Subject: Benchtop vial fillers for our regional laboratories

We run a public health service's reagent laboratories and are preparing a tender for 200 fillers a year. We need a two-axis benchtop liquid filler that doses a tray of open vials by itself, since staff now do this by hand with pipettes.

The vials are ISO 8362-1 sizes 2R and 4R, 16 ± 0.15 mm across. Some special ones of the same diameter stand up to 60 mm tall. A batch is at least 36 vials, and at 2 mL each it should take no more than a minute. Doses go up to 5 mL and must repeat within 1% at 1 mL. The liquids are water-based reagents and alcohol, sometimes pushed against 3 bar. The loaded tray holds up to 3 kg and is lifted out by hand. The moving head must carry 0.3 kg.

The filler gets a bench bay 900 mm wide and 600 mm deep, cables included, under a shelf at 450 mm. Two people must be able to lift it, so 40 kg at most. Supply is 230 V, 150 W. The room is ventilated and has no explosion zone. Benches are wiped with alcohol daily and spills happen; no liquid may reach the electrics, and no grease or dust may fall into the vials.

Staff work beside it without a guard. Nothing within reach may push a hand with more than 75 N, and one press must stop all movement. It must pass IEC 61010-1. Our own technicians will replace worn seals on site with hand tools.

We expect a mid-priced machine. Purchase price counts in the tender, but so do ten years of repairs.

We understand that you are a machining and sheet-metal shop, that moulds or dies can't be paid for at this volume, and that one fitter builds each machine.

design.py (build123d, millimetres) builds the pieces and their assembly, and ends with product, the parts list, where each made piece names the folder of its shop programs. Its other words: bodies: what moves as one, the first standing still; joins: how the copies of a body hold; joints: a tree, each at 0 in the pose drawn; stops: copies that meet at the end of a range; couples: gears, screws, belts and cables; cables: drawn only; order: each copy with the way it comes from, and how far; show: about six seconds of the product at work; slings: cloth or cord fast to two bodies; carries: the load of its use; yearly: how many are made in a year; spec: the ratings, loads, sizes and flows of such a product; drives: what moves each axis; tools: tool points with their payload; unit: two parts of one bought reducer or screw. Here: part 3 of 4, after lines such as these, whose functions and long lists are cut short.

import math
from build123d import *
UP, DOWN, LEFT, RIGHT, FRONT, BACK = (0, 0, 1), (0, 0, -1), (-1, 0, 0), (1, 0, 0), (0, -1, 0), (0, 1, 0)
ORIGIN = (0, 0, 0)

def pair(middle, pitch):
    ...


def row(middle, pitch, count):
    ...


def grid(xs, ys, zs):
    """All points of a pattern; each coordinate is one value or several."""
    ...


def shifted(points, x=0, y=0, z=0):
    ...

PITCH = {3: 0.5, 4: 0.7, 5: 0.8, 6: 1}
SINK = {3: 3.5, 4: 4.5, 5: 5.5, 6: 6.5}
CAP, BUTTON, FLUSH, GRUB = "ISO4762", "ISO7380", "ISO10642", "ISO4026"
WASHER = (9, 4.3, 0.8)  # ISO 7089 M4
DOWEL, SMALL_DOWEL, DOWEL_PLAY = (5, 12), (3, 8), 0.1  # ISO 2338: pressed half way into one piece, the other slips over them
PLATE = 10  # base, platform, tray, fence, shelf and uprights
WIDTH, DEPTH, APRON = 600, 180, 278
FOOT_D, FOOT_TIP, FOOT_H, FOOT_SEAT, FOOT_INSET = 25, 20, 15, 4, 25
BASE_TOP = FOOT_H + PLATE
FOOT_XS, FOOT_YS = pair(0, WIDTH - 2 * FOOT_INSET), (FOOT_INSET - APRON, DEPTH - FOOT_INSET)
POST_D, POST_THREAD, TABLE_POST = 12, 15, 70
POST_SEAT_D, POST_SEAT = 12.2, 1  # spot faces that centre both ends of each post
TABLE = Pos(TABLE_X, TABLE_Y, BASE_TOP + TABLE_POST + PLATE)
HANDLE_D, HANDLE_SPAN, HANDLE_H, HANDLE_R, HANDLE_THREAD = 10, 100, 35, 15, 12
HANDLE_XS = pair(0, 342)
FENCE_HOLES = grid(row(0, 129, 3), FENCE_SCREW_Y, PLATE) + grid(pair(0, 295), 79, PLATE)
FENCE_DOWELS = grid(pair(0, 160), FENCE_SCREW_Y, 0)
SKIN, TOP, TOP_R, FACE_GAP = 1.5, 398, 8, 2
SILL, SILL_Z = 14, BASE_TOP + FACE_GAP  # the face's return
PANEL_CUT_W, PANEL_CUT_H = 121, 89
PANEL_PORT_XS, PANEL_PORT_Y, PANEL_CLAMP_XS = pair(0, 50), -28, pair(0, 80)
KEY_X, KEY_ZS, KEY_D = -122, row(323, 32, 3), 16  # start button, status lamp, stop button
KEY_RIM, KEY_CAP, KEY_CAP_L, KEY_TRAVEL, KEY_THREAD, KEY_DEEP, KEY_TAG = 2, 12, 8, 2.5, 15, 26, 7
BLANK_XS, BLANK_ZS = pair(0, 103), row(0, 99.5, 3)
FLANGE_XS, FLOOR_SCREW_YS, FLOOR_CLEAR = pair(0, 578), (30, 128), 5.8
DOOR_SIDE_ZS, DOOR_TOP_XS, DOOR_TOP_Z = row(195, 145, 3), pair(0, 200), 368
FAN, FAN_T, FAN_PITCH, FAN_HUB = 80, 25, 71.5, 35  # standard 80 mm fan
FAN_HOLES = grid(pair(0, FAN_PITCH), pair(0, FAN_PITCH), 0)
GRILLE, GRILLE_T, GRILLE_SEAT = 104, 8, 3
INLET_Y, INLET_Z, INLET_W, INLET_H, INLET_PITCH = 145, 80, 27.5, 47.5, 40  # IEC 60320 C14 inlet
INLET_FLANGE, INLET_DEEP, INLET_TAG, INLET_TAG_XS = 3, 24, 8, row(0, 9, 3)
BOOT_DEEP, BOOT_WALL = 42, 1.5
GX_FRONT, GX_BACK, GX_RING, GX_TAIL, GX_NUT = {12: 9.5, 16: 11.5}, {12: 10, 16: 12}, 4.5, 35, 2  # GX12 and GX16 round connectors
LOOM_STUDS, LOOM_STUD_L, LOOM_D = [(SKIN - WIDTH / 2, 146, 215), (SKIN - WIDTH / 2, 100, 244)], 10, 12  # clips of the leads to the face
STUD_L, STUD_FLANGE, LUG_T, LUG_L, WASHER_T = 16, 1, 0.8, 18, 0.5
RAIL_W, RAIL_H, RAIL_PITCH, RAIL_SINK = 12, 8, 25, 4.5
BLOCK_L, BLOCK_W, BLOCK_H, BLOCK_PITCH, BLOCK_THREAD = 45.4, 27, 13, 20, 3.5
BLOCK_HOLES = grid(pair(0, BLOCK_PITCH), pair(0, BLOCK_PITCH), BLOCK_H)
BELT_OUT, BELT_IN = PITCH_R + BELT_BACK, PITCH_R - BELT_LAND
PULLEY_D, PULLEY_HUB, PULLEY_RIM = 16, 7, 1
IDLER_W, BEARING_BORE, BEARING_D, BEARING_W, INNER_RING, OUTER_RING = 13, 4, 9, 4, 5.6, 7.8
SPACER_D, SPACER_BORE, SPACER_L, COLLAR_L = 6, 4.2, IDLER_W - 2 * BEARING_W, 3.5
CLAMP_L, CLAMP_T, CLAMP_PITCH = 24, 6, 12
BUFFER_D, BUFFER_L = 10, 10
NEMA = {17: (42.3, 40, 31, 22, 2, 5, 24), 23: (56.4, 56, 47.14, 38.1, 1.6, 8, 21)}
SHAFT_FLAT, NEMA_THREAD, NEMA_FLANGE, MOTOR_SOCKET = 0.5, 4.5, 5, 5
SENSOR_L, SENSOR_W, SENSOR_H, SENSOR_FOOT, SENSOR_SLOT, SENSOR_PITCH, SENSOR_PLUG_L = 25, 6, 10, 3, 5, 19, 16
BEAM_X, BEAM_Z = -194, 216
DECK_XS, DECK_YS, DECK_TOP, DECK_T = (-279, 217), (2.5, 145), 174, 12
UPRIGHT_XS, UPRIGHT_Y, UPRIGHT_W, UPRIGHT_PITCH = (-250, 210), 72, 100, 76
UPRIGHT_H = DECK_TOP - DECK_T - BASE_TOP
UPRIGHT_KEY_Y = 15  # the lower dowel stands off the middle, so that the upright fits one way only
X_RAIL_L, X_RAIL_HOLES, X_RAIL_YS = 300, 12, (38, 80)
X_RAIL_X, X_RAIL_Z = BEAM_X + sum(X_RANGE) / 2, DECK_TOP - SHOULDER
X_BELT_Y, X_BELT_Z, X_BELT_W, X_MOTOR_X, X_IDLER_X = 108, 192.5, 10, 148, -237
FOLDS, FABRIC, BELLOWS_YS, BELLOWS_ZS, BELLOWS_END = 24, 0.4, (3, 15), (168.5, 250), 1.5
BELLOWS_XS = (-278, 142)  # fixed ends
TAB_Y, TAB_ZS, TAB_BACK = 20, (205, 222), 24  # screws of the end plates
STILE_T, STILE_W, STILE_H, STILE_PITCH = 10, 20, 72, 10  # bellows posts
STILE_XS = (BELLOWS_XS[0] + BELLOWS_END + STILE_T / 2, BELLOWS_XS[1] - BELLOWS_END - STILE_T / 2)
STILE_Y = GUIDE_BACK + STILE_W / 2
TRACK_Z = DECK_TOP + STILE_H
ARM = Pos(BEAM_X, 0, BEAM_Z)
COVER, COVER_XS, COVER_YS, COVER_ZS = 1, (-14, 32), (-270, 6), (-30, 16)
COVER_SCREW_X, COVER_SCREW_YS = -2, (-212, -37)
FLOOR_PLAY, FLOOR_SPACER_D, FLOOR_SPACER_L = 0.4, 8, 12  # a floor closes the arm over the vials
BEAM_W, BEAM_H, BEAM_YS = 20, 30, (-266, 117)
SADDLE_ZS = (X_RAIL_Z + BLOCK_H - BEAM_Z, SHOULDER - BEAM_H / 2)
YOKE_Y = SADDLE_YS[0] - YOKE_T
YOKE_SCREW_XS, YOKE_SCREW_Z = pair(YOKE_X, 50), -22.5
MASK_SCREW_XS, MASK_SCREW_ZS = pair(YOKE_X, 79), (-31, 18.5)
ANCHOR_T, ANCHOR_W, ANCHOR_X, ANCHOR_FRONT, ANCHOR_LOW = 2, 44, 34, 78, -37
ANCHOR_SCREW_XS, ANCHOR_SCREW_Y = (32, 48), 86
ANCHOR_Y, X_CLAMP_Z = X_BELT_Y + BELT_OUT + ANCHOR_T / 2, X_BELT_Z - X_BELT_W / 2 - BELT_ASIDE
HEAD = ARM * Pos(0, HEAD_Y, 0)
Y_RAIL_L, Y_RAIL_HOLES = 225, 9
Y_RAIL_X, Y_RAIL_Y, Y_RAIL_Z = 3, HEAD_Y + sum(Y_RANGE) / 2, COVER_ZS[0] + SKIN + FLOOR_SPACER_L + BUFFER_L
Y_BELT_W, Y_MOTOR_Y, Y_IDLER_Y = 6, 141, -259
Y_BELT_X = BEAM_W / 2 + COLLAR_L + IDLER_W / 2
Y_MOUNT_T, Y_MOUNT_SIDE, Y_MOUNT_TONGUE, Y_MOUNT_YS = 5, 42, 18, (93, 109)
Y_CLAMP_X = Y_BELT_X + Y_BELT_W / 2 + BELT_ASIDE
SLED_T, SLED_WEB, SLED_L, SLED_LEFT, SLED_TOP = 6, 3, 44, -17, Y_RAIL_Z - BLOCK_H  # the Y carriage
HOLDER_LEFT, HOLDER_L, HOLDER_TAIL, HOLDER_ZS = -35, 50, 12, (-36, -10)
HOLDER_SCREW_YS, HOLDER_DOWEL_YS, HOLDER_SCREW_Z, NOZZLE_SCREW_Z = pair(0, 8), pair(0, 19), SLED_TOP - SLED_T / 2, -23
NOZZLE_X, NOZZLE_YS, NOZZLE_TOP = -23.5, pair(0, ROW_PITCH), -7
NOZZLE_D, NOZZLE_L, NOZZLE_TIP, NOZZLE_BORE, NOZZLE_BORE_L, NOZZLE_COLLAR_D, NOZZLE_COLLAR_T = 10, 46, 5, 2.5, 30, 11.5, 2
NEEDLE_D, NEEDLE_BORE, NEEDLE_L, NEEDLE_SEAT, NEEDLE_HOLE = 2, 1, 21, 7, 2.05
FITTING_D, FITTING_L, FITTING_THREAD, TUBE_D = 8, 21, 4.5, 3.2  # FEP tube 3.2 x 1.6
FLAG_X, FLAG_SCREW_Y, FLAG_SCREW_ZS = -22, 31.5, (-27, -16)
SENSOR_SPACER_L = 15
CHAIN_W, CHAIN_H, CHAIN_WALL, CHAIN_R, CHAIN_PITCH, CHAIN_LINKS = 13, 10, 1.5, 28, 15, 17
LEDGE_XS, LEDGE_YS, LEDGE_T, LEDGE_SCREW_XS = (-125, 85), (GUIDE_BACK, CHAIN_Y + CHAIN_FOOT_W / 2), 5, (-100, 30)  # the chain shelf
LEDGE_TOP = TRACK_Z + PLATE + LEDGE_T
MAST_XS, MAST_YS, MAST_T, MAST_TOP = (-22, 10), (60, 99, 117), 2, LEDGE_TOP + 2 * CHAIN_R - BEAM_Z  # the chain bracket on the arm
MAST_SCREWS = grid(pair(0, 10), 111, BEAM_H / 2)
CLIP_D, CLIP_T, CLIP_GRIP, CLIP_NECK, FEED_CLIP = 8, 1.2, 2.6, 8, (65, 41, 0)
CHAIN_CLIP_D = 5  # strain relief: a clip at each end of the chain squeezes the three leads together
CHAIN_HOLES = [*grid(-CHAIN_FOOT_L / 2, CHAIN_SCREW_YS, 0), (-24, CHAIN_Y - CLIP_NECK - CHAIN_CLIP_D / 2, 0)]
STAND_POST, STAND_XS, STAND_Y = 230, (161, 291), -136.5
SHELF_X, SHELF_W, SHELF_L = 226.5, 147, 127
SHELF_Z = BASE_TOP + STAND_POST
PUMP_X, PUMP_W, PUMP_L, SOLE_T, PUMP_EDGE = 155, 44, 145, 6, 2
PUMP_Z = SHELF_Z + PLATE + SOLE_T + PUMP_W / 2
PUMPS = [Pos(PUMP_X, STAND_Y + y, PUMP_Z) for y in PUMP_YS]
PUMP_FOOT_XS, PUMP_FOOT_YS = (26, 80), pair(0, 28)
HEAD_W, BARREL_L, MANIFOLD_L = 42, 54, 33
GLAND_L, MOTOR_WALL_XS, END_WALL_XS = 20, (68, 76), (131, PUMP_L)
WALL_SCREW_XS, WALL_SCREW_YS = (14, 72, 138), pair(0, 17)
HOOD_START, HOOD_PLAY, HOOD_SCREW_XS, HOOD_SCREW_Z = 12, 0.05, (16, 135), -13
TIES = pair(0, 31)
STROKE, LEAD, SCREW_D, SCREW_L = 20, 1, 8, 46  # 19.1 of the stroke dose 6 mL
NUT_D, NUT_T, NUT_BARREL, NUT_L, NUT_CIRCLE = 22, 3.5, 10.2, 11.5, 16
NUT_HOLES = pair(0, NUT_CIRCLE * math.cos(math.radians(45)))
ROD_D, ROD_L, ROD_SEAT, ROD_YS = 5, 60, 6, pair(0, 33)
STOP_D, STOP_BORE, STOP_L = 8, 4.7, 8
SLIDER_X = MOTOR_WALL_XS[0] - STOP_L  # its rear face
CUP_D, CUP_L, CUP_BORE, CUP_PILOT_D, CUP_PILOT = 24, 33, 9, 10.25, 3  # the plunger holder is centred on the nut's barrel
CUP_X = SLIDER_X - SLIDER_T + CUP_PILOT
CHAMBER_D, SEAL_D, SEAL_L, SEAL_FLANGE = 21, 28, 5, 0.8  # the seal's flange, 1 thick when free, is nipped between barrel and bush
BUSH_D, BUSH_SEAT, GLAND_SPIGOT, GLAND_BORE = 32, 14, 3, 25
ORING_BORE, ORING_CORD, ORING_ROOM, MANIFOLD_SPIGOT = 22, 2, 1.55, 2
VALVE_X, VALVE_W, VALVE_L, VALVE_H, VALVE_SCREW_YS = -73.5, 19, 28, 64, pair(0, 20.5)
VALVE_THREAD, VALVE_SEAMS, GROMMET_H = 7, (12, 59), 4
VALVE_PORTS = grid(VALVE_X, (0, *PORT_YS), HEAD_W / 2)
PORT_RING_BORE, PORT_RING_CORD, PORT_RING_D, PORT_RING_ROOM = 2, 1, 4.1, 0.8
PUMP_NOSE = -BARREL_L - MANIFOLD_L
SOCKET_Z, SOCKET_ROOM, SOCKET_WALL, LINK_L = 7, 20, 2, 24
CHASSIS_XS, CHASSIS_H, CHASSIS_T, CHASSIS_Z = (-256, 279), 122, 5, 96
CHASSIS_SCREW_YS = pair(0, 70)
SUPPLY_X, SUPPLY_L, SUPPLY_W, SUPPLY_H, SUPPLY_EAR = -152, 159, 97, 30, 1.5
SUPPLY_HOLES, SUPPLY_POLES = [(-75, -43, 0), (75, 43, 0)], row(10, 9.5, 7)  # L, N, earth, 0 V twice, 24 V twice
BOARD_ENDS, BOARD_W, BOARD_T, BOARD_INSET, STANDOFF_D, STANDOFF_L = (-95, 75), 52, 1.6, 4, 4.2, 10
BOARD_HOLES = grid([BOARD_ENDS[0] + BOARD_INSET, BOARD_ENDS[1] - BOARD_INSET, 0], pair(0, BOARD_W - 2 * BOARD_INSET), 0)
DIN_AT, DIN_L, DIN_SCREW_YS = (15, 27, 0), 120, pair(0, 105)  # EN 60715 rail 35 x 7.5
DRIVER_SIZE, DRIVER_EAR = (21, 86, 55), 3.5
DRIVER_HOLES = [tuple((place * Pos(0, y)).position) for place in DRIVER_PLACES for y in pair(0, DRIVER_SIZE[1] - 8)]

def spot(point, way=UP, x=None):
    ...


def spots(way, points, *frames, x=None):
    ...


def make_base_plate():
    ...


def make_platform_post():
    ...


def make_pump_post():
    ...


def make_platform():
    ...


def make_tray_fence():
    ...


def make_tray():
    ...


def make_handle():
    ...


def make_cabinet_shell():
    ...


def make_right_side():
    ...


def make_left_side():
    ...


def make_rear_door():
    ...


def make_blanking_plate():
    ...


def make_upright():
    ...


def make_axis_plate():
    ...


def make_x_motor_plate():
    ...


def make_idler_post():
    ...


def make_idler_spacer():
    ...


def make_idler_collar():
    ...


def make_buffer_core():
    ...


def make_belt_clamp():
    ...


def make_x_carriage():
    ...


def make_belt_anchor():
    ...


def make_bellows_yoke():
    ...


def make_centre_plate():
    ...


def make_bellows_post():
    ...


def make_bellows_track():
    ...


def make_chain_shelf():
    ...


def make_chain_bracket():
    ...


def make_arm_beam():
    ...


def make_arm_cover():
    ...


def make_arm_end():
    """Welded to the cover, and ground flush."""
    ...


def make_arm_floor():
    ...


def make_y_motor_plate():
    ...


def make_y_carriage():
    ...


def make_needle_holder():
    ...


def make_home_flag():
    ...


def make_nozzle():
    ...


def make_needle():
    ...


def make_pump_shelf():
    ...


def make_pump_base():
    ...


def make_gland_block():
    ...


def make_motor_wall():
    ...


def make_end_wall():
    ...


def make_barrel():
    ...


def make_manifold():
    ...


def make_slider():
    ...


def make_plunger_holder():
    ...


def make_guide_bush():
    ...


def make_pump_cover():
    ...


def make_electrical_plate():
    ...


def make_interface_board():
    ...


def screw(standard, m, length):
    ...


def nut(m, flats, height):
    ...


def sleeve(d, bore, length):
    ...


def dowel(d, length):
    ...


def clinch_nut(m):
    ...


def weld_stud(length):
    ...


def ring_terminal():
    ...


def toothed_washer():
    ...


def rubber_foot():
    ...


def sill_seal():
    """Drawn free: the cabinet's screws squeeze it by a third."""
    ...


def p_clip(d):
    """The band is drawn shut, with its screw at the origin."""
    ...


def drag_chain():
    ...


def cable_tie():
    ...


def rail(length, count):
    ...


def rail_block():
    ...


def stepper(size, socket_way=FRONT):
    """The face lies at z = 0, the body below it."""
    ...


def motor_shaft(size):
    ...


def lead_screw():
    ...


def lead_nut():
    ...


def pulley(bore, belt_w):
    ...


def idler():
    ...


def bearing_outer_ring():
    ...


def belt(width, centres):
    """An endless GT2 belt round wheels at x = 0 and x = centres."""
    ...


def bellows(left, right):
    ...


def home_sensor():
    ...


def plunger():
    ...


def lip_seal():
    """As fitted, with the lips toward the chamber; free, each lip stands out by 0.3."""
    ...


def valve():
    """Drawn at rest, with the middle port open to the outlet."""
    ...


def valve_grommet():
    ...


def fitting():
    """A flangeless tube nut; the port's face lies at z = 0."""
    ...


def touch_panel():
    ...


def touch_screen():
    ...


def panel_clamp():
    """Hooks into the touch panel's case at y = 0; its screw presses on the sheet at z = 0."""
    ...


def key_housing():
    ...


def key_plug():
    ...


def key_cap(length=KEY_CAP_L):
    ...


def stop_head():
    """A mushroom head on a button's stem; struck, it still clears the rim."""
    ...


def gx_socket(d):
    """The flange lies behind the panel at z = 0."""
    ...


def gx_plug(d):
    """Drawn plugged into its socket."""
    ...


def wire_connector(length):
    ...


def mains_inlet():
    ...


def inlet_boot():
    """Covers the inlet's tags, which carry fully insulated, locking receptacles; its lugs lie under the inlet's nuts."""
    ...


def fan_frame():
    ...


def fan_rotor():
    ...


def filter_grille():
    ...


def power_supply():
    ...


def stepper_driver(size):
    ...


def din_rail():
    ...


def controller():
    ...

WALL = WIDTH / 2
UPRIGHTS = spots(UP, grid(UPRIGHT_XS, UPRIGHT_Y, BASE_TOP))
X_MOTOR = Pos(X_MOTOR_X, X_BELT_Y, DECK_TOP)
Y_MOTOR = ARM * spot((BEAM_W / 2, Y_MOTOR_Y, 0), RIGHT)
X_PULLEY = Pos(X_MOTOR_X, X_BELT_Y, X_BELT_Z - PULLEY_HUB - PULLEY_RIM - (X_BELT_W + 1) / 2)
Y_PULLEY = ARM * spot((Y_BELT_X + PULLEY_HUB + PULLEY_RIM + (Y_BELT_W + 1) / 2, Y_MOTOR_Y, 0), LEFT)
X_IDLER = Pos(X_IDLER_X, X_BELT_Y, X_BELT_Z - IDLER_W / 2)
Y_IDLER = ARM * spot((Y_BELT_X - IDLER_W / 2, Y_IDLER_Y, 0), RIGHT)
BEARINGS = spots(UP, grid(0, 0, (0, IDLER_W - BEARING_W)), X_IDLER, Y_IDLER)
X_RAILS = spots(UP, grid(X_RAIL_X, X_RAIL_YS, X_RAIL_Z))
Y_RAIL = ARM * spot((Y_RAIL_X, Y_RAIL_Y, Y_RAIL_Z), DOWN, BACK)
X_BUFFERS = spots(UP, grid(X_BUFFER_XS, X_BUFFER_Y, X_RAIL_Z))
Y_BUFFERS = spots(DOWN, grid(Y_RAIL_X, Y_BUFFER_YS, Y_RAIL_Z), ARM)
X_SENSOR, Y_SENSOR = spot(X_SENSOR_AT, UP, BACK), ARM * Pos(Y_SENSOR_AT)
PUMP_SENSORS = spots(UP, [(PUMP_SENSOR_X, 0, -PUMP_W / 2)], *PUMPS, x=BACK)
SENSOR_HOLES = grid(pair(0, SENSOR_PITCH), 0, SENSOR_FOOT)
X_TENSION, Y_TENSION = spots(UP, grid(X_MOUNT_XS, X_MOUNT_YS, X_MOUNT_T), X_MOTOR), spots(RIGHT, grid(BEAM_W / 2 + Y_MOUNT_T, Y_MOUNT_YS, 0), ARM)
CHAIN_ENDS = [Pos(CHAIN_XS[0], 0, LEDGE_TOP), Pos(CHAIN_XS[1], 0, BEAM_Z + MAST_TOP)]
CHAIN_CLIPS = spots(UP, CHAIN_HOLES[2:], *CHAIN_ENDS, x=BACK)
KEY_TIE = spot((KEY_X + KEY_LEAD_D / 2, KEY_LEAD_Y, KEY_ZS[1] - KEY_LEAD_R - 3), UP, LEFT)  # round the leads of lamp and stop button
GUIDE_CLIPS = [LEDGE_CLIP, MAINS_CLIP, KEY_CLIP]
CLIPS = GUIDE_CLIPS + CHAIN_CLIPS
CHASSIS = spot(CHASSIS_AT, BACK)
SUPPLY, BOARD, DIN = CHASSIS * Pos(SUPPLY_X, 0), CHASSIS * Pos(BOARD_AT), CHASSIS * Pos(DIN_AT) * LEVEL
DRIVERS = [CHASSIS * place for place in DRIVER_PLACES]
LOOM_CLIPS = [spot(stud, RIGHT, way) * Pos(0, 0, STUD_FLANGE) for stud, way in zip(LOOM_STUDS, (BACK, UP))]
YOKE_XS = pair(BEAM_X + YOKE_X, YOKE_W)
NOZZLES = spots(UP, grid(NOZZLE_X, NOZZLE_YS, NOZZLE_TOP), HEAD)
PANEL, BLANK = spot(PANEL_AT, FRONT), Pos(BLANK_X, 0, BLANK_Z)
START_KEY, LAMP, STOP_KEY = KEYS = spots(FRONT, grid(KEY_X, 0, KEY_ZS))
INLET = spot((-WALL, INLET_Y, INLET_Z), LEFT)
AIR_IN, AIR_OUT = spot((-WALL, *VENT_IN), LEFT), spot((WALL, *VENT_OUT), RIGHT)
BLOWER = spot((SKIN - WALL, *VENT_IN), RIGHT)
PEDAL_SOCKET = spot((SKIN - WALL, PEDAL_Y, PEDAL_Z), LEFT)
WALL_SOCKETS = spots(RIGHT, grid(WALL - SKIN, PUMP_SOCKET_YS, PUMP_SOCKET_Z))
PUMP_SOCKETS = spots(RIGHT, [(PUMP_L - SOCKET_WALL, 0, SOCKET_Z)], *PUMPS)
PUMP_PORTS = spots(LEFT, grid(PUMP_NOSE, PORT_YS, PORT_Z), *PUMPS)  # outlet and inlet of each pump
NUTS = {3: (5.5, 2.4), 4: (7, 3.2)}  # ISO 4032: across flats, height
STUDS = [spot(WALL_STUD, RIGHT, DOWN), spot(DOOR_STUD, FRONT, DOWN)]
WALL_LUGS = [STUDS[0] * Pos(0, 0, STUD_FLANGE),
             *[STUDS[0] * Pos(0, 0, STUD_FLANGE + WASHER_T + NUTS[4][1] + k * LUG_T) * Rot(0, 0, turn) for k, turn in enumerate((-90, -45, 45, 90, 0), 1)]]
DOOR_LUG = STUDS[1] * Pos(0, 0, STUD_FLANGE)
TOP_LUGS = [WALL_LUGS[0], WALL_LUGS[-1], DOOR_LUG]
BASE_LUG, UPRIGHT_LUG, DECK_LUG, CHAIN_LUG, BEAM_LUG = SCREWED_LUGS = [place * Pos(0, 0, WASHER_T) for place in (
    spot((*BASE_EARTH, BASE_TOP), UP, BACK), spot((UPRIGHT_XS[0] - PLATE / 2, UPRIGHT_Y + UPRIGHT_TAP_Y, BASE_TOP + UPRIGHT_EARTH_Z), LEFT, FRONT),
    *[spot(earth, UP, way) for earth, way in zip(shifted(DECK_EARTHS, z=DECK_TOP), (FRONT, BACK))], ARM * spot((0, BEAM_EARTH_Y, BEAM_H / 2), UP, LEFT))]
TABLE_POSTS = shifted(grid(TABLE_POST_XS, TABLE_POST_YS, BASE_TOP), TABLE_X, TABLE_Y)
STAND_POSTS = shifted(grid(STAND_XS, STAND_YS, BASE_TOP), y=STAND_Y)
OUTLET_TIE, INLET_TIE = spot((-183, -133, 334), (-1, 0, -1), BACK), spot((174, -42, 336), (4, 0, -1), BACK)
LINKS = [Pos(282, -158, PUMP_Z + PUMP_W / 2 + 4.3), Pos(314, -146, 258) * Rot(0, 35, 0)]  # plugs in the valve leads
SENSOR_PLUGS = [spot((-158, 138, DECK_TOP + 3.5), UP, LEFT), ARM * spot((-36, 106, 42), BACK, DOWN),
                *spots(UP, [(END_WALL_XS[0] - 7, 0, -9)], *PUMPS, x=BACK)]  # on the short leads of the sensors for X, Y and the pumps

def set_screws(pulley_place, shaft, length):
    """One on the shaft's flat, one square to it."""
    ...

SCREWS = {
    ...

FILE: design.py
    "Platform screw, thread lock": (CAP, 6, 16, spots(UP, shifted(TABLE_POSTS, z=TABLE_POST + PLATE - SINK[6]))),
    "Pump post screw, thread lock": (CAP, 6, 16, spots(DOWN, shifted(STAND_POSTS, z=SINK[6] - PLATE))),
    "Shelf screw, thread lock": (CAP, 6, 16, spots(UP, shifted(STAND_POSTS, z=STAND_POST + PLATE - SINK[6]))),
    "Fence screw": (CAP, 4, 12, spots(UP, shifted(FENCE_HOLES, z=-SINK[4]), TABLE)),
    "Handle screw": (FLUSH, 5, 20, spots(DOWN, grid(HANDLE_XS, pair(0, HANDLE_SPAN), 0), TABLE)),
    "Cabinet screw": (CAP, 5, 10, spots(DOWN, grid(FLANGE_XS, FLOOR_SCREW_YS, FOOT_H + SINK[5]))),
    "Blanking plate screw": (CAP, 5, 8, spots(FRONT, grid(BLANK_XS, -SKIN, BLANK_ZS), BLANK)),
    "Door screw": (BUTTON, 4, 8, spots(BACK, grid(DOOR_TOP_XS, DEPTH + SKIN, DOOR_TOP_Z) + grid(FLANGE_XS, DEPTH + SKIN, DOOR_SIDE_ZS))),
    "Fan screw": (BUTTON, 4, 35, spots(UP, shifted(FAN_HOLES, z=GRILLE_SEAT), AIR_IN)),
    "Grille screw": (CAP, 4, 10, spots(UP, shifted(FAN_HOLES, z=GRILLE_SEAT), AIR_OUT)),
    "Inlet screw": (FLUSH, 3, 10, spots(UP, grid(pair(0, INLET_PITCH), 0, INLET_FLANGE), INLET)),
    "Electrical plate screw": (CAP, 4, 12, spots(DOWN, grid(UPRIGHT_XS, CHASSIS_SCREW_YS, -CHASSIS_T), CHASSIS)),
    "Supply screw": (CAP, 3, 6, spots(UP, shifted(SUPPLY_HOLES, z=SUPPLY_EAR), SUPPLY)),
    "Board screw": (BUTTON, 3, 6, spots(UP, shifted(BOARD_HOLES, z=BOARD_T), BOARD)),
    "Driver screw": (CAP, 3, 8, spots(UP, shifted(DRIVER_HOLES, z=DRIVER_EAR), CHASSIS)),
    "DIN rail screw": (BUTTON, 3, 5, spots(UP, grid(0, DIN_SCREW_YS, 1), DIN)),
    "X rail screw": (CAP, 3, 8, spots(UP, grid(row(0, RAIL_PITCH, X_RAIL_HOLES), 0, RAIL_H - RAIL_SINK), *X_RAILS)),
    "X buffer screw": (BUTTON, 4, 16, spots(UP, [(0, 0, BUFFER_L)], *X_BUFFERS)),
    "X sensor screw": (CAP, 3, 8, spots(UP, SENSOR_HOLES, X_SENSOR)),
    "X motor screw, thread lock": (CAP, 4, 10, spots(DOWN, grid(pair(0, NEMA[23][2]), pair(0, NEMA[23][2]), -NEMA_FLANGE), X_MOTOR)),
    "X tension screw, thread lock": (CAP, 4, 16, spots(UP, [(0, 0, WASHER[2])], *X_TENSION)),
    "X pulley screw, thread lock": (GRUB, 3, 4, set_screws(X_PULLEY, NEMA[23][5], 4)),
    "X idler screw, thread lock": (BUTTON, 4, 35, spots(UP, [(0, 0, IDLER_W)], X_IDLER)),
    "X carriage screw, thread lock": (CAP, 3, 8, spots(UP, shifted(BLOCK_HOLES, z=5), *spots(UP, grid(BEAM_X, X_RAIL_YS, X_RAIL_Z)))),
    "Anchor screw, thread lock": (BUTTON, 4, 8, spots(UP, grid(ANCHOR_SCREW_XS, ANCHOR_SCREW_Y, SADDLE_ZS[1] + ANCHOR_T), ARM)),
    "X clamp screw, thread lock": (CAP, 3, 8, spots(BACK, grid(pair(BEAM_X + ANCHOR_X, CLAMP_PITCH), ANCHOR_Y + ANCHOR_T / 2, X_CLAMP_Z))),
    "Yoke screw": (CAP, 4, 20, spots(FRONT, grid(YOKE_SCREW_XS, YOKE_Y + SINK[4], YOKE_SCREW_Z), ARM)),
    "Bellows post screw": (CAP, 4, 20, spots(DOWN, grid(STILE_XS, pair(STILE_Y, STILE_PITCH), DECK_TOP - DECK_T))),
    "Track screw": (CAP, 4, 16, spots(UP, grid(STILE_XS, pair(STILE_Y, STILE_PITCH), TRACK_Z + PLATE))),
    "Fixed end screw": (BUTTON, 3, 6, spots(LEFT, grid(BELLOWS_XS[0], TAB_Y, TAB_ZS)) + spots(RIGHT, grid(BELLOWS_XS[1], TAB_Y, TAB_ZS))),
    "Moving end screw": (BUTTON, 3, 6, spots(LEFT, grid(YOKE_XS[0] - BELLOWS_END, TAB_Y, TAB_ZS)) + spots(RIGHT, grid(YOKE_XS[1] + BELLOWS_END, TAB_Y, TAB_ZS))),
    "Centre plate screw": (BUTTON, 4, 8, spots(FRONT, grid(MASK_SCREW_XS, YOKE_Y - SKIN, MASK_SCREW_ZS), ARM)),
    "Beam screw": (CAP, 5, 35, spots(UP, grid(0, X_RAIL_YS, BEAM_H / 2 - SINK[5]), ARM)),
    "Y rail screw": (CAP, 3, 8, spots(UP, grid(row(0, RAIL_PITCH, Y_RAIL_HOLES), 0, RAIL_H - RAIL_SINK), Y_RAIL)),
    "Y buffer screw": (BUTTON, 4, 30, spots(UP, [(0, 0, BUFFER_L + FLOOR_SPACER_L + SKIN)], *Y_BUFFERS)),
    "Y motor screw, thread lock": (CAP, 3, 8, spots(UP, grid(pair(0, NEMA[17][2]), pair(0, NEMA[17][2]), Y_MOUNT_T), Y_MOTOR)),
    "Y tension screw, thread lock": (CAP, 4, 12, spots(UP, [(0, 0, WASHER[2])], *Y_TENSION)),
    "Y pulley screw, thread lock": (GRUB, 3, 5, set_screws(Y_PULLEY, NEMA[17][5], 5)),
    "Y idler screw, thread lock": (BUTTON, 4, 25, spots(UP, [(0, 0, IDLER_W)], Y_IDLER)),
    "Y carriage screw, thread lock": (CAP, 3, 6, spots(DOWN, grid(pair(Y_RAIL_X, BLOCK_PITCH), pair(0, BLOCK_PITCH), SLED_TOP - SLED_WEB), HEAD)),
    "Y clamp screw, thread lock": (CAP, 3, 20, spots(DOWN, grid(Y_CLAMP_X, pair(0, CLAMP_PITCH), SLED_TOP - SLED_T + SINK[3]), HEAD)),
    "Y sensor screw": (CAP, 3, 25, spots(UP, SENSOR_HOLES, Y_SENSOR)),
    "Chain shelf screw": (CAP, 4, 12, spots(UP, grid(LEDGE_SCREW_XS, STILE_Y, LEDGE_TOP))),
    "Chain bracket screw, thread lock": (BUTTON, 4, 8, spots(UP, shifted(MAST_SCREWS, z=MAST_T), ARM)),
    "Chain screw": (BUTTON, 4, 6, spots(UP, shifted(CHAIN_HOLES[:2], z=CHAIN_WALL), *CHAIN_ENDS)),
    "Clip screw": (BUTTON, 4, 8, spots(UP, [(0, 0, CLIP_GRIP + WASHER[2])], *CLIPS)),
    "Earth screw": (BUTTON, 4, 8, spots(UP, [(0, 0, LUG_T)], *SCREWED_LUGS)),
    "Arm cover screw": (BUTTON, 3, 6, spots(UP, grid(COVER_SCREW_X, COVER_SCREW_YS, COVER_ZS[1]), ARM)),
    "Holder screw": (CAP, 3, 20, spots(LEFT, grid(HOLDER_LEFT + SINK[3], HOLDER_SCREW_YS, HOLDER_SCREW_Z), HEAD)),
    "Flag screw": (BUTTON, 3, 6, spots(LEFT, grid(FLAG_X - SKIN, FLAG_SCREW_Y, FLAG_SCREW_ZS), HEAD)),
    "Nozzle screw": (GRUB, 4, 6, spots(LEFT, grid(NOZZLE_X - NOZZLE_D / 2 - 6, NOZZLE_YS, NOZZLE_SCREW_Z), HEAD)),
    "Pump wall screw": (FLUSH, 4, 12, spots(DOWN, grid(WALL_SCREW_XS, WALL_SCREW_YS, -PUMP_W / 2 - SOLE_T), *PUMPS)),
    "Pump motor screw, thread lock": (CAP, 3, 8, spots(LEFT, grid(MOTOR_WALL_XS[0] + SINK[3], pair(0, NEMA[17][2]), pair(0, NEMA[17][2])), *PUMPS)),
    "Slider screw, thread lock": (CAP, 3, 20, spots(RIGHT, grid(SLIDER_X + NUT_T, NUT_HOLES, NUT_HOLES), *PUMPS)),
    "Tie screw": (CAP, 4, 90, spots(LEFT, grid(PUMP_NOSE + SINK[4], TIES, TIES), *PUMPS)),
    "Valve screw": (CAP, 3, 45, spots(DOWN, grid(VALVE_X, VALVE_SCREW_YS, 3 - HEAD_W / 2), *PUMPS)),
    "Pump sensor screw": (CAP, 3, 8, spots(UP, SENSOR_HOLES, *PUMP_SENSORS)),
    "Pump cover screw": (BUTTON, 3, 6, [place for pump in PUMPS for way in (FRONT, BACK)
                                        for place in spots(way, grid(HOOD_SCREW_XS, way[1] * (PUMP_W / 2 + HOOD_PLAY + COVER), HOOD_SCREW_Z), pump)]),
    "Pump foot screw": (CAP, 4, 16, spots(DOWN, grid(PUMP_FOOT_XS, PUMP_FOOT_YS, SHELF_Z - PUMP_Z), *PUMPS)),
}


def screws(name):
    *size, places = SCREWS[name]
    return at(places, screw(*size))


def at(places, piece, z=0):
    return [place * Pos(0, 0, z) * piece for place in places]


if __name__ == "__main__":
    assembly = Compound(children=[
        Pos(0, 0, FOOT_H) * make_base_plate(),  # Base plate-1
        *at(spots(UP, grid(FOOT_XS, FOOT_YS, FOOT_H)), rubber_foot()),  # Foot
        *at(spots(UP, TABLE_POSTS), make_platform_post(), -POST_SEAT),  # Platform post
        TABLE * make_platform(),  # Platform-1
        TABLE * make_tray_fence(),  # Tray fence-1
        *at(spots(UP, FENCE_DOWELS, TABLE), dowel(*DOWEL), -DOWEL[1] / 2),  # Fence dowel
        TABLE * make_tray(),  # Tray-1
        *at(spots(UP, grid(HANDLE_XS, 0, PLATE), TABLE), make_handle()),  # Handle
        Pos() * make_cabinet_shell(),  # Cabinet shell-1
        Pos(0, 0, SILL_Z) * sill_seal(),  # Sill seal-1
        Pos(-WALL, 0, 0) * make_left_side(),  # Left side-1
        Pos(WALL, 0, 0) * make_right_side(),  # Right side-1
        Pos(0, DEPTH, 0) * make_rear_door(),  # Rear door-1
        BLANK * make_blanking_plate(),  # Blanking plate-1
        *at(spots(BACK, grid(BLANK_XS, SKIN, BLANK_ZS), BLANK), clinch_nut(5)),  # Face clinch nut
        *at(spots(FRONT, grid(DOOR_TOP_XS, DEPTH - SKIN, DOOR_TOP_Z) + grid(FLANGE_XS, DEPTH - SKIN, DOOR_SIDE_ZS)), clinch_nut(4)),  # Door clinch nut
        *at(spots(UP, grid(FLANGE_XS, FLOOR_SCREW_YS, BASE_TOP + SKIN)), clinch_nut(5)),  # Floor clinch nut
        *at(UPRIGHTS, make_upright()),  # Upright
        *at(spots(UP, [(0, UPRIGHT_KEY_Y, 0), (0, 0, UPRIGHT_H)], *UPRIGHTS), dowel(*DOWEL), -DOWEL[1] / 2),  # Frame dowel
        Pos(0, 0, DECK_TOP) * make_axis_plate(),  # Axis plate-1
        *at(X_RAILS, rail(X_RAIL_L, X_RAIL_HOLES)),  # X rail
        *at(spots(UP, grid(BEAM_X, X_RAIL_YS, X_RAIL_Z)), rail_block()),  # X block
        *at(X_BUFFERS + Y_BUFFERS, sleeve(BUFFER_D, SPACER_D, BUFFER_L)),  # Buffer
        *at(X_BUFFERS + Y_BUFFERS, make_buffer_core()),  # Buffer core
        X_MOTOR * make_x_motor_plate(),  # X motor plate-1
        X_MOTOR * Rot(0, 0, 180) * stepper(23),  # X motor-1
        X_MOTOR * motor_shaft(23),  # X motor shaft-1
        X_PULLEY * pulley(NEMA[23][5], X_BELT_W),  # X pulley-1
        Pos(X_IDLER_X, X_BELT_Y, DECK_TOP) * make_idler_post(),  # Idler post-1
        *at([X_IDLER, Y_IDLER], idler()),  # Idler
        *at(BEARINGS, sleeve(INNER_RING, BEARING_BORE, BEARING_W)),  # Bearing inner ring
        *at(BEARINGS, bearing_outer_ring()),  # Bearing outer ring
        *at([X_IDLER, Y_IDLER], make_idler_spacer(), BEARING_W),  # Idler spacer
        Y_IDLER * Pos(0, 0, -COLLAR_L) * make_idler_collar(),  # Idler collar-1
        *at(X_TENSION + Y_TENSION, sleeve(*WASHER)),  # Tension washer
        spot((X_MOTOR_X, X_BELT_Y, X_BELT_Z), UP, LEFT) * belt(X_BELT_W, X_MOTOR_X - X_IDLER_X),  # X belt-1
        *at([spot((BEAM_X + ANCHOR_X, X_BELT_Y, X_CLAMP_Z), BACK), HEAD * spot((Y_CLAMP_X, 0, 0), DOWN, BACK)], make_belt_clamp(), BELT_OUT),  # Belt clamp
        ARM * make_x_carriage(),  # X carriage-1
        ARM * make_belt_anchor(),  # Belt anchor-1
        ARM * make_bellows_yoke(),  # Bellows yoke-1
        ARM * make_centre_plate(),  # Centre plate-1
        Pos() * bellows(BELLOWS_XS[0], YOKE_XS[0]),  # Left bellows-1
        Pos() * bellows(YOKE_XS[1], BELLOWS_XS[1]),  # Right bellows-1
        *at(spots(UP, grid(STILE_XS, STILE_Y, DECK_TOP)), make_bellows_post()),  # Bellows post
        Pos(0, 0, TRACK_Z) * make_bellows_track(),  # Bellows track-1
        *at([X_SENSOR, Y_SENSOR], home_sensor()),  # Home sensor
        *at(spots(DOWN, shifted(SENSOR_HOLES, z=-SENSOR_FOOT), Y_SENSOR), sleeve(6, 3.2, SENSOR_SPACER_L)),  # Sensor spacer
        Pos(0, 0, LEDGE_TOP) * make_chain_shelf(),  # Chain shelf-1
        ARM * make_chain_bracket(),  # Chain bracket-1
        *at(spots(DOWN, CHAIN_HOLES, CHAIN_ENDS[1]), clinch_nut(4), MAST_T),  # Bracket clinch nut
        Pos() * drag_chain(),  # Drag chain-1
        *at(GUIDE_CLIPS, p_clip(CLIP_D)),  # Cable clip
        *at(CHAIN_CLIPS, p_clip(CHAIN_CLIP_D)),  # Chain clip
        *at(CLIPS, sleeve(*WASHER), CLIP_GRIP),  # Clip washer
        ARM * make_arm_beam(),  # Arm beam-1
        ARM * make_arm_cover(),  # Arm cover-1
        ARM * Pos(0, COVER_YS[0], 0) * make_arm_end(),  # Arm end-1
        ARM * Pos(0, 0, COVER_ZS[0]) * make_arm_floor(),  # Arm floor-1
        *at(Y_BUFFERS, sleeve(FLOOR_SPACER_D, SPACER_BORE, FLOOR_SPACER_L), BUFFER_L),  # Floor spacer
        Y_RAIL * rail(Y_RAIL_L, Y_RAIL_HOLES),  # Y rail-1
        HEAD * spot((Y_RAIL_X, 0, Y_RAIL_Z), DOWN, BACK) * rail_block(),  # Y block-1
        Y_MOTOR * make_y_motor_plate(),  # Y motor plate-1
        Y_MOTOR * Rot(0, 0, 180) * stepper(17),  # Y motor-1
        Y_MOTOR * motor_shaft(17),  # Y motor shaft-1
        Y_PULLEY * pulley(NEMA[17][5], Y_BELT_W),  # Y pulley-1
        ARM * spot((Y_BELT_X, Y_MOTOR_Y, 0), LEFT, FRONT) * belt(Y_BELT_W, Y_MOTOR_Y - Y_IDLER_Y),  # Y belt-1
        HEAD * make_y_carriage(),  # Y carriage-1
        HEAD * make_needle_holder(),  # Needle holder-1
        *at(spots(LEFT, grid(SLED_LEFT, HOLDER_DOWEL_YS, HOLDER_SCREW_Z), HEAD), dowel(*SMALL_DOWEL), -SMALL_DOWEL[1] / 2),  # Holder dowel
        HEAD * Pos(FLAG_X, 0, 0) * make_home_flag(),  # Home flag-1
        *at(NOZZLES, make_nozzle()),  # Nozzle
        *at(NOZZLES, make_needle(), NEEDLE_SEAT - NOZZLE_L),  # Needle
        *at(NOZZLES, fitting()),  # Nozzle fitting
        *at(spots(UP, STAND_POSTS), make_pump_post(), -POST_SEAT),  # Pump post
        Pos(SHELF_X, STAND_Y, SHELF_Z) * make_pump_shelf(),  # Pump shelf-1
        *at(PUMPS, make_pump_base(), -PUMP_W / 2),  # Pump base
        *at(PUMPS, make_gland_block()),  # Gland block
        *at(PUMPS, make_motor_wall()),  # Motor wall
        *at(PUMPS, make_end_wall()),  # End wall
        *at(PUMPS, make_barrel()),  # Barrel
        *at(PUMPS, make_manifold()),  # Manifold
        *at(PUMPS, make_pump_cover()),  # Pump cover
        *at(spots(UP, [(SLIDER_X, 0, 0)], *PUMPS), make_slider()),  # Slider
        *at(spots(LEFT, [(CUP_X, 0, 0)], *PUMPS), make_plunger_holder()),  # Plunger holder
        *at(spots(LEFT, [(CUP_X - CUP_L, 0, 0)], *PUMPS), plunger()),  # Plunger
        *at(spots(RIGHT, [(SEAL_FLANGE - BUSH_SEAT, 0, 0)], *PUMPS), make_guide_bush()),  # Guide bush
        *at(spots(LEFT, [(SEAL_FLANGE - BUSH_SEAT, 0, 0)], *PUMPS), lip_seal()),  # Plunger seal
        *at(spots(RIGHT, [(MANIFOLD_SPIGOT - BARREL_L, 0, 0)], *PUMPS), Torus((ORING_BORE + ORING_CORD) / 2, ORING_CORD / 2), ORING_ROOM / 2),  # O-ring
        *at(spots(DOWN, VALVE_PORTS, *PUMPS), Torus((PORT_RING_BORE + PORT_RING_CORD) / 2, PORT_RING_CORD / 2), PORT_RING_ROOM / 2),  # Valve O-ring
        *at(spots(LEFT, [(MOTOR_WALL_XS[1], 0, 0)], *PUMPS), stepper(17, DOWN)),  # Pump motor
        *at(spots(LEFT, [(MOTOR_WALL_XS[1], 0, 0)], *PUMPS), lead_screw()),  # Lead screw
        *at(spots(RIGHT, [(SLIDER_X, 0, 0)], *PUMPS), lead_nut()),  # Lead nut
        *at(spots(RIGHT, grid(GLAND_L - ROD_SEAT, ROD_YS, 0), *PUMPS), dowel(ROD_D, ROD_L)),  # Guide rod
        *at(spots(RIGHT, grid(GLAND_L, ROD_YS, 0), *PUMPS), sleeve(STOP_D, STOP_BORE, STOP_L)),  # Front stop
        *at(spots(RIGHT, grid(SLIDER_X, ROD_YS, 0), *PUMPS), sleeve(STOP_D, STOP_BORE, STOP_L)),  # Rear stop
        *at(PUMP_SENSORS, home_sensor()),  # Pump sensor
        *at(spots(UP, [(VALVE_X, 0, HEAD_W / 2)], *PUMPS), valve()),  # Valve
        *at(spots(UP, [(VALVE_X, 0, HEAD_W / 2)], *PUMPS), valve_grommet(), VALVE_H),  # Valve grommet
        *at(PUMP_PORTS, fitting()),  # Pump fitting
        *at(PUMP_SOCKETS, gx_socket(12)),  # Pump socket
        *at(PUMP_SOCKETS, nut(12, 14, GX_NUT), SOCKET_WALL),  # Pump socket nut
        *at(PUMP_SOCKETS, gx_plug(12)),  # Pump plug
        *at(WALL_SOCKETS, gx_socket(16)),  # Wall socket
        *at(WALL_SOCKETS, gx_plug(16)),  # Wall plug
        PEDAL_SOCKET * gx_socket(16),  # Pedal socket-1
        *at([*WALL_SOCKETS, PEDAL_SOCKET], nut(16, 18, GX_NUT), SKIN),  # Wall socket nut

        *at(LINKS, wire_connector(LINK_L)),  # Valve plug
        *at(SENSOR_PLUGS, wire_connector(SENSOR_PLUG_L)),  # Sensor plug
        *at([OUTLET_TIE, INLET_TIE, KEY_TIE], cable_tie()),  # Cable tie
        CHASSIS * make_electrical_plate(),  # Electrical plate-1
        SUPPLY * power_supply(),  # Power supply-1
        BOARD * make_interface_board(),  # Interface board-1
        *at(spots(UP, BOARD_HOLES, BOARD), sleeve(STANDOFF_D, 3, STANDOFF_L), -STANDOFF_L),  # Standoff
        DIN * din_rail(),  # DIN rail-1
        DIN * controller(),  # Controller-1
        *at(DRIVERS, stepper_driver(DRIVER_SIZE)),  # Stepper driver
        PANEL * touch_panel(),  # Touch panel-1
        PANEL * touch_screen(),  # Touch screen-1
        *at(spots(UP, grid(PANEL_CLAMP_XS, (PANEL_CUT_H - 1) / 2, -SKIN), PANEL, PANEL * Rot(0, 0, 180)), panel_clamp()),  # Panel clamp
        START_KEY * key_housing(),  # Start switch-1
        START_KEY * key_cap(),  # Start button-1
        STOP_KEY * key_housing(),  # Stop switch-1
        STOP_KEY * stop_head(),  # Stop button-1
        LAMP * key_housing(),  # Status lamp-1
        LAMP * key_cap(KEY_CAP_L + KEY_TRAVEL),  # Lamp lens-1
        *at(KEYS, nut(KEY_D, 18, 3), -SKIN - 3),  # Panel nut
        *at(KEYS, key_plug()),  # Button plug
        INLET * mains_inlet(),  # Mains inlet-1
        INLET * inlet_boot(),  # Inlet boot-1
        *at(spots(DOWN, grid(pair(0, INLET_PITCH), 0, -SKIN), INLET), nut(3, *NUTS[3]), BOOT_WALL),  # Inlet nut
        BLOWER * fan_frame(),  # Fan-1
        BLOWER * fan_rotor(),  # Fan rotor-1
        *at([AIR_IN, AIR_OUT], filter_grille()),  # Filter grille
        *at(spots(DOWN, FAN_HOLES, AIR_IN * Pos(0, 0, -FAN_T), AIR_OUT), nut(4, *NUTS[4]), SKIN),  # Grille nut
        *at(STUDS, weld_stud(STUD_L)),  # Earth stud
        *at([*WALL_LUGS, DOOR_LUG, *SCREWED_LUGS], ring_terminal()),  # Earth terminal
        *at([*TOP_LUGS, *spots(UP, [(0, 0, -LUG_T - WASHER_T)], *SCREWED_LUGS)], toothed_washer(), LUG_T),  # Toothed washer
        *at(TOP_LUGS, nut(4, *NUTS[4]), LUG_T + WASHER_T),  # Earth nut
        *at(LOOM_CLIPS, weld_stud(LOOM_STUD_L), -STUD_FLANGE),  # Loom stud
        *at(LOOM_CLIPS, p_clip(LOOM_D)),  # Loom clip
        *at(LOOM_CLIPS, nut(4, *NUTS[4]), CLIP_GRIP),  # Loom nut
        *screws("Foot screw"),  # Foot screw
        *screws("Upright screw, thread lock"),  # Upright screw, thread lock
        *screws("Axis plate screw, thread lock"),  # Axis plate screw, thread lock
        *screws("Platform post screw, thread lock"),  # Platform post screw, thread lock
        *screws("Platform screw, thread lock"),  # Platform screw, thread lock
        *screws("Pump post screw, thread lock"),  # Pump post screw, thread lock
        *screws("Shelf screw, thread lock"),  # Shelf screw, thread lock
        *screws("Fence screw"),  # Fence screw
        *screws("Handle screw"),  # Handle screw
        *screws("Cabinet screw"),  # Cabinet screw
        *screws("Blanking plate screw"),  # Blanking plate screw
        *screws("Door screw"),  # Door screw
        *screws("Fan screw"),  # Fan screw
        *screws("Grille screw"),  # Grille screw
        *screws("Inlet screw"),  # Inlet screw
        *screws("Electrical plate screw"),  # Electrical plate screw
        *screws("Supply screw"),  # Supply screw
        *screws("Board screw"),  # Board screw
        *screws("Driver screw"),  # Driver screw
        *screws("DIN rail screw"),  # DIN rail screw
        *screws("X rail screw"),  # X rail screw
        *screws("X buffer screw"),  # X buffer screw
        *screws("X sensor screw"),  # X sensor screw
        *screws("X motor screw, thread lock"),  # X motor screw, thread lock
        *screws("X tension screw, thread lock"),  # X tension screw, thread lock
        *screws("X pulley screw, thread lock"),  # X pulley screw, thread lock
        *screws("X idler screw, thread lock"),  # X idler screw, thread lock
        *screws("X carriage screw, thread lock"),  # X carriage screw, thread lock
        *screws("Anchor screw, thread lock"),  # Anchor screw, thread lock
        *screws("X clamp screw, thread lock"),  # X clamp screw, thread lock
        *screws("Yoke screw"),  # Yoke screw
        *screws("Bellows post screw"),  # Bellows post screw
        *screws("Track screw"),  # Track screw
        *screws("Fixed end screw"),  # Fixed end screw
        *screws("Moving end screw"),  # Moving end screw
        *screws("Centre plate screw"),  # Centre plate screw
        *screws("Beam screw"),  # Beam screw
        *screws("Y rail screw"),  # Y rail screw
        *screws("Y buffer screw"),  # Y buffer screw
        *screws("Y motor screw, thread lock"),  # Y motor screw, thread lock
        *screws("Y tension screw, thread lock"),  # Y tension screw, thread lock
        *screws("Y pulley screw, thread lock"),  # Y pulley screw, thread lock
        *screws("Y idler screw, thread lock"),  # Y idler screw, thread lock
        *screws("Y carriage screw, thread lock"),  # Y carriage screw, thread lock
        *screws("Y clamp screw, thread lock"),  # Y clamp screw, thread lock
        *screws("Y sensor screw"),  # Y sensor screw
        *screws("Chain shelf screw"),  # Chain shelf screw
        *screws("Chain bracket screw, thread lock"),  # Chain bracket screw, thread lock
        *screws("Chain screw"),  # Chain screw
        *screws("Clip screw"),  # Clip screw
        *screws("Earth screw"),  # Earth screw
        *screws("Arm cover screw"),  # Arm cover screw
        *screws("Holder screw"),  # Holder screw
        *screws("Flag screw"),  # Flag screw
        *screws("Nozzle screw"),  # Nozzle screw
        *screws("Pump wall screw"),  # Pump wall screw
        *screws("Pump motor screw, thread lock"),  # Pump motor screw, thread lock
        *screws("Slider screw, thread lock"),  # Slider screw, thread lock
        *screws("Tie screw"),  # Tie screw
        *screws("Valve screw"),  # Valve screw
        *screws("Pump sensor screw"),  # Pump sensor screw
        *screws("Pump cover screw"),  # Pump cover screw
        *screws("Pump foot screw"),  # Pump foot screw
    ])


# ---- List of pieces
ALUMINIUM, SHEET = ("aluminium 6061-T6", "anodised aluminium"), ("stainless steel 304", "brushed stainless steel")
BAR, TURNED, WETTED = ("stainless steel 304", "polished stainless steel"), ("stainless steel 303", "stainless steel"), ("stainless steel 316", "stainless steel")
MADE = {
    ALUMINIUM: ["Base plate", "Platform", "Tray fence", "Tray", "Upright", "Axis plate", "X motor plate", "Belt clamp", "X carriage", "Bellows yoke", "Bellows post",
                "Bellows track", "Arm beam", "Y motor plate", "Y carriage", "Needle holder", "Pump shelf", "Pump base", "Motor wall", "End wall", "Electrical plate", "Chain shelf"],
    SHEET: ["Cabinet shell", "Left side", "Right side", "Rear door", "Blanking plate", "Belt anchor", "Centre plate", "Arm cover", "Arm end", "Arm floor", "Pump cover", "Chain bracket"],
    ("stainless spring steel 301", "stainless steel"): ["Home flag"],  # springs back when it is pushed against the arm
    BAR: ["Platform post", "Pump post", "Handle"],
    TURNED: ["Idler post", "Idler spacer", "Idler collar", "Buffer core", "Plunger holder"],
    WETTED: ["Gland block", "Barrel", "Manifold", "Nozzle", "Needle"],
    ("acetal (POM)", "black plastic"): ["Slider"],
    ("PTFE", "white plastic"): ["Guide bush"],
    ("FR4", "green plastic"): ["Interface board"],
}


def thread(d, start, end, male=False):
    return {"male": male, "d": d, "pitch": PITCH.get(d, 1), "from": start, "to": end}


def threads(d, points, depth):
    return [thread(d, start, end) for start, end in zip(points, shifted(points, z=depth))]


def hub_threads(bore):
    z = PULLEY_HUB / 2
    return [thread(3, (bore / 2, 0, z), (PULLEY_D / 2, 0, z)), thread(3, (0, bore / 2, z), (0, PULLEY_D / 2, z))]


def bought(name, material, finish, grams, *its_threads, **more):
    return {"bought": name, "material": material, "finish": finish, "grams": grams, **({"threads": its_threads} if its_threads else {}), **more}


X_GUIDE, Y_GUIDE = [f"profile rail and carriage miniature 12, long, {length} long, 3.72 kN" for length in (X_RAIL_L, Y_RAIL_L)]
X_STEPPER, Y_STEPPER = "hybrid stepper motor NEMA 23 x 56 with plug, D shaft 8, 1.2 N m, 2.8 A", "hybrid stepper motor NEMA 17 x 40 with plug, D shaft 5, 0.42 N m, 1.7 A"
PUMP_STEPPER = f"lead screw stepper motor 17 x 40, Tr8 x {LEAD}, {SCREW_L} long, rear plug, 0.42 N m, 1.7 A"
HMI, SOLENOID = "touch panel 4.3 inch with clamps, 24 V 4 W, RS-232", "solenoid valve 3/2, PTFE diaphragm, manifold mounted, orifice 1.6, 7 bar, 24 V 4 W"
START = "stainless push button switch 16 mm, momentary, 24 V 3 A"
EMERGENCY = "emergency stop switch 16 mm, red 30 mm mushroom head, locks when struck, turned to release, one opening contact, 24 V 3 A"
PILOT, COOLER = "stainless LED indicator lamp 16 mm, green, 24 V 15 mA", "DC axial fan 80 x 25, 24 V 2 W, 64 m3/h"
NEMA_17_HOLES = threads(3, grid(pair(0, NEMA[17][2]), pair(0, NEMA[17][2]), 0), -NEMA_THREAD)
KEY_BODY = thread(KEY_D, ORIGIN, (0, 0, -KEY_THREAD), True)
ZINC = "zinc alloy, nickel plated", "nickel"
HARD_NUT = {"material": "hardened stainless steel A286", "finish": "stainless steel"}  # the grade of clinch nut for stainless sheet
BOUGHT = {
    "Foot": bought("rubber foot 25 x 15 with steel washer, for M5", "rubber", "black rubber", 12),
    "Face clinch nut": {"bought": "CLINCH M5", **HARD_NUT},
    "Door clinch nut": {"bought": "CLINCH M4", **HARD_NUT},
    "Floor clinch nut": {"bought": "CLINCH M5", **HARD_NUT},
    "X rail": bought(X_GUIDE, "bearing steel", "ground steel", 195),
    "X block": bought(X_GUIDE, "bearing steel", "ground steel", 54, *threads(3, BLOCK_HOLES, -BLOCK_THREAD)),
    "Y rail": bought(Y_GUIDE, "bearing steel", "ground steel", 146),
    "Y block": bought(Y_GUIDE, "bearing steel", "ground steel", 54, *threads(3, BLOCK_HOLES, -BLOCK_THREAD)),
    "Buffer": bought("polyurethane buffer sleeve 10 x 6 x 10, 90 Shore A", "polyurethane rubber", "black rubber", 0.6),
    "X motor": bought(X_STEPPER, "laminated steel", "black paint", 672),
    "X motor shaft": bought(X_STEPPER, "stainless steel 303", "ground steel", 27),
    "Y motor": bought(Y_STEPPER, "laminated steel", "black paint", 271, *NEMA_17_HOLES),
    "Y motor shaft": bought(Y_STEPPER, "stainless steel 303", "ground steel", 9),
    "X pulley": bought("timing pulley GT2, 20 teeth, 10 mm belt, bore 8", "aluminium 6061", "aluminium", 5, *hub_threads(NEMA[23][5])),
    "Y pulley": bought("timing pulley GT2, 20 teeth, 6 mm belt, bore 5", "aluminium 6061", "aluminium", 6, *hub_threads(NEMA[17][5])),
    "Idler": bought("timing idler pulley GT2, 20 teeth, 10 mm belt, bore 9", "aluminium 6061", "aluminium", 2),
    "Bearing inner ring": {"bought": "BEARING 684"},
    "Bearing outer ring": {"bought": "BEARING 684"},
    "X belt": bought("timing belt GT2, 2 mm pitch, 10 wide, endless, 810 long", "rubber", "black rubber", 10, flexible=True),
    "Y belt": bought("timing belt GT2, 2 mm pitch, 6 wide, endless, 840 long", "rubber", "black rubber", 6, flexible=True),
    "Left bellows": bought("pleated way cover bellows 82 x 12, 24 folds, with end plates", "fabric", "black rubber", 32, flexible=True),
    "Right bellows": bought("pleated way cover bellows 82 x 12, 24 folds, with end plates", "fabric", "black rubber", 32, flexible=True),
    "Home sensor": bought("slotted optical sensor, 5 mm slot, NPN, with lead and plug, 24 V 15 mA", "PBT", "black plastic", 3),
    "Pump sensor": bought("slotted optical sensor, 5 mm slot, NPN, with lead and plug, 24 V 15 mA", "PBT", "black plastic", 3),
    "Sensor spacer": bought("aluminium round spacer M3 x 15, plain, outside 6", "aluminium", "aluminium", 0.8),
    "Sensor plug": bought("wire-to-wire connector pair, 3 poles, keyed and latched, 2 A", "PA6", "black plastic", 0.8),
    "Floor spacer": bought("aluminium round spacer M4 x 12, plain, outside 8", "aluminium", "aluminium", 1.2),
    **{name: {"bought": f"ISO2338 {d}x{length}", "finish": "stainless steel"} for name, (d, length) in (("Frame dowel", DOWEL), ("Fence dowel", DOWEL), ("Holder dowel", SMALL_DOWEL))},
    "Sill seal": bought("self-adhesive EPDM foam strip 10 x 3, closed cells, 600 long", "foam", "black rubber", 2.5),
    "Tension washer": {"bought": "ISO7089 M4"},
    "Drag chain": bought("cable drag chain 10 x 7 inside, R28, 17 links of 15, with end feet", "PA6", "black plastic", 16, flexible=True),  # its links hinge
    "Bracket clinch nut": {"bought": "CLINCH M4", **HARD_NUT},
    "Cable clip": bought("P-clip 8 mm, nylon, M4", "PA6", "black plastic", 0.75),
    "Chain clip": bought("P-clip 5 mm, nylon, M4", "PA6", "black plastic", 0.6),
    "Clip washer": {"bought": "ISO7089 M4"},
    "Loom clip": bought("P-clip 12 mm, nylon, M4", "PA6", "black plastic", 0.95),
    "Loom nut": {"bought": "ISO4032 M4"},
    "Cable tie": bought("cable tie 2.5 x 100, nylon", "PA6", "black plastic", 0.2),
    "Nozzle fitting": bought("flangeless tube fitting M6 with ferrule, 34 bar", "PP", "white plastic", 0.8, thread(6, (0, 0, 5), (0, 0, -FITTING_THREAD), True)),
    "Pump fitting": bought("flangeless tube fitting M6 with ferrule, 34 bar", "PP", "white plastic", 0.8, thread(6, (0, 0, 5), (0, 0, -FITTING_THREAD), True)),
    "Plunger": bought("zirconia pump plunger 20 x 47.5, lapped, shank 12", "ceramic", "white plastic", 96),
    "Plunger seal": bought("spring-energised lip seal 20 x 28 x 5 with clamping flange 32 x 1, UHMW-PE", "HDPE", "white plastic", 1.4),
    "O-ring": {"bought": "ORING 22x2", "material": "rubber FKM"},
    "Valve O-ring": {"bought": "ORING 2x1", "material": "rubber FKM"},
    "Pump motor": bought(PUMP_STEPPER, "laminated steel", "black paint", 262, *NEMA_17_HOLES),
    "Lead screw": bought(PUMP_STEPPER, "stainless steel 304", "rolled steel", 29, thread(SCREW_D, (0, 0, 3), (0, 0, SCREW_L), True)),
    "Lead nut": bought(PUMP_STEPPER, "brass", "brass", 14, thread(SCREW_D, (0, 0, NUT_T), (0, 0, -NUT_L))),
    "Guide rod": {"bought": "ISO2338 5x60"},
    "Front stop": bought("polyurethane buffer sleeve 8 x 4.7 x 8, 90 Shore A", "polyurethane rubber", "black rubber", 0.3),
    "Rear stop": bought("polyurethane buffer sleeve 8 x 4.7 x 8, 90 Shore A", "polyurethane rubber", "black rubber", 0.3),
    "Valve": bought(SOLENOID, "PTFE", "white plastic", 85, *threads(3, grid(0, VALVE_SCREW_YS, 0), VALVE_THREAD)),
    "Valve grommet": bought(SOLENOID, "rubber", "black rubber", 0.2),
    "Valve plug": bought("wire-to-wire connector pair, 2 poles, latched, 3 A", "PA6", "black plastic", 1.2),
    "Pump socket": bought("round panel socket GX12, keyed, 7 pins, 3 A", *ZINC, 6, thread(12, ORIGIN, (0, 0, GX_FRONT[12]), True)),
    "Pump socket nut": bought("round panel socket GX12, keyed, 7 pins, 3 A", *ZINC, 1, thread(12, ORIGIN, (0, 0, GX_NUT))),
    "Pump plug": bought("round cable plug GX12, keyed, 7 contacts, 3 A", *ZINC, 13, thread(12, (0, 0, GX_RING), (0, 0, GX_FRONT[12]))),
    "Wall socket": bought("round panel socket GX16, keyed, 9 female contacts, 5 A", *ZINC, 10, thread(16, ORIGIN, (0, 0, GX_FRONT[16]), True)),
    "Wall plug": bought("round cable plug GX16, keyed, 9 pins, 5 A", *ZINC, 19, thread(16, (0, 0, GX_RING), (0, 0, GX_FRONT[16]))),
    "Pedal socket": bought("round panel socket GX16, keyed, 2 pins, 7 A", *ZINC, 9, thread(16, ORIGIN, (0, 0, GX_FRONT[16]), True)),
    "Wall socket nut": bought("panel nut M16 x 1, 18 across flats, 2 thick", *ZINC, 1.6, thread(16, ORIGIN, (0, 0, GX_NUT))),
    "Power supply": bought("enclosed power supply 24 V 150 W, 6.5 A, 159 x 97 x 30", "aluminium", "aluminium", 480),
    "Standoff": {"bought": "STANDOFF M3x10"},
    "DIN rail": bought("top-hat mounting strip EN 60715 35 x 7.5, 120 long", "steel", "zinc steel", 43),
    "Controller": bought("programmable controller, 24 V 5 W, 8 inputs, 12 transistor outputs, 4 pulse axes", "PC-ABS V0", "light grey plastic", 180),
    "Stepper driver": bought("stepper driver module, 12 to 36 V, 2.2 A peak, with stall alarm", "aluminium", "black paint", 100),
    "Touch panel": bought(HMI, "ABS", "#34363b plastic", 250),
    "Touch screen": bought(HMI, "glass", "#8f8fd0 plastic", 20),
    "Panel clamp": bought(HMI, "PA6", "black plastic", 3),
    "Start switch": bought(START, "stainless steel 304", "polished stainless steel", 14, KEY_BODY),
    "Start button": bought(START, "stainless steel 304", "polished stainless steel", 3),
    "Stop switch": bought(EMERGENCY, "PA6", "black plastic", 10, KEY_BODY),
    "Stop button": bought(EMERGENCY, "PA6", "red plastic", 8),
    "Status lamp": bought(PILOT, "stainless steel 304", "polished stainless steel", 12, KEY_BODY),
    "Lamp lens": bought(PILOT, "PC", "#1fc58c plastic", 1),
    "Panel nut": bought("panel nut M16 x 1, 18 across flats", "brass", "nickel", 2, thread(KEY_D, ORIGIN, (0, 0, 3))),
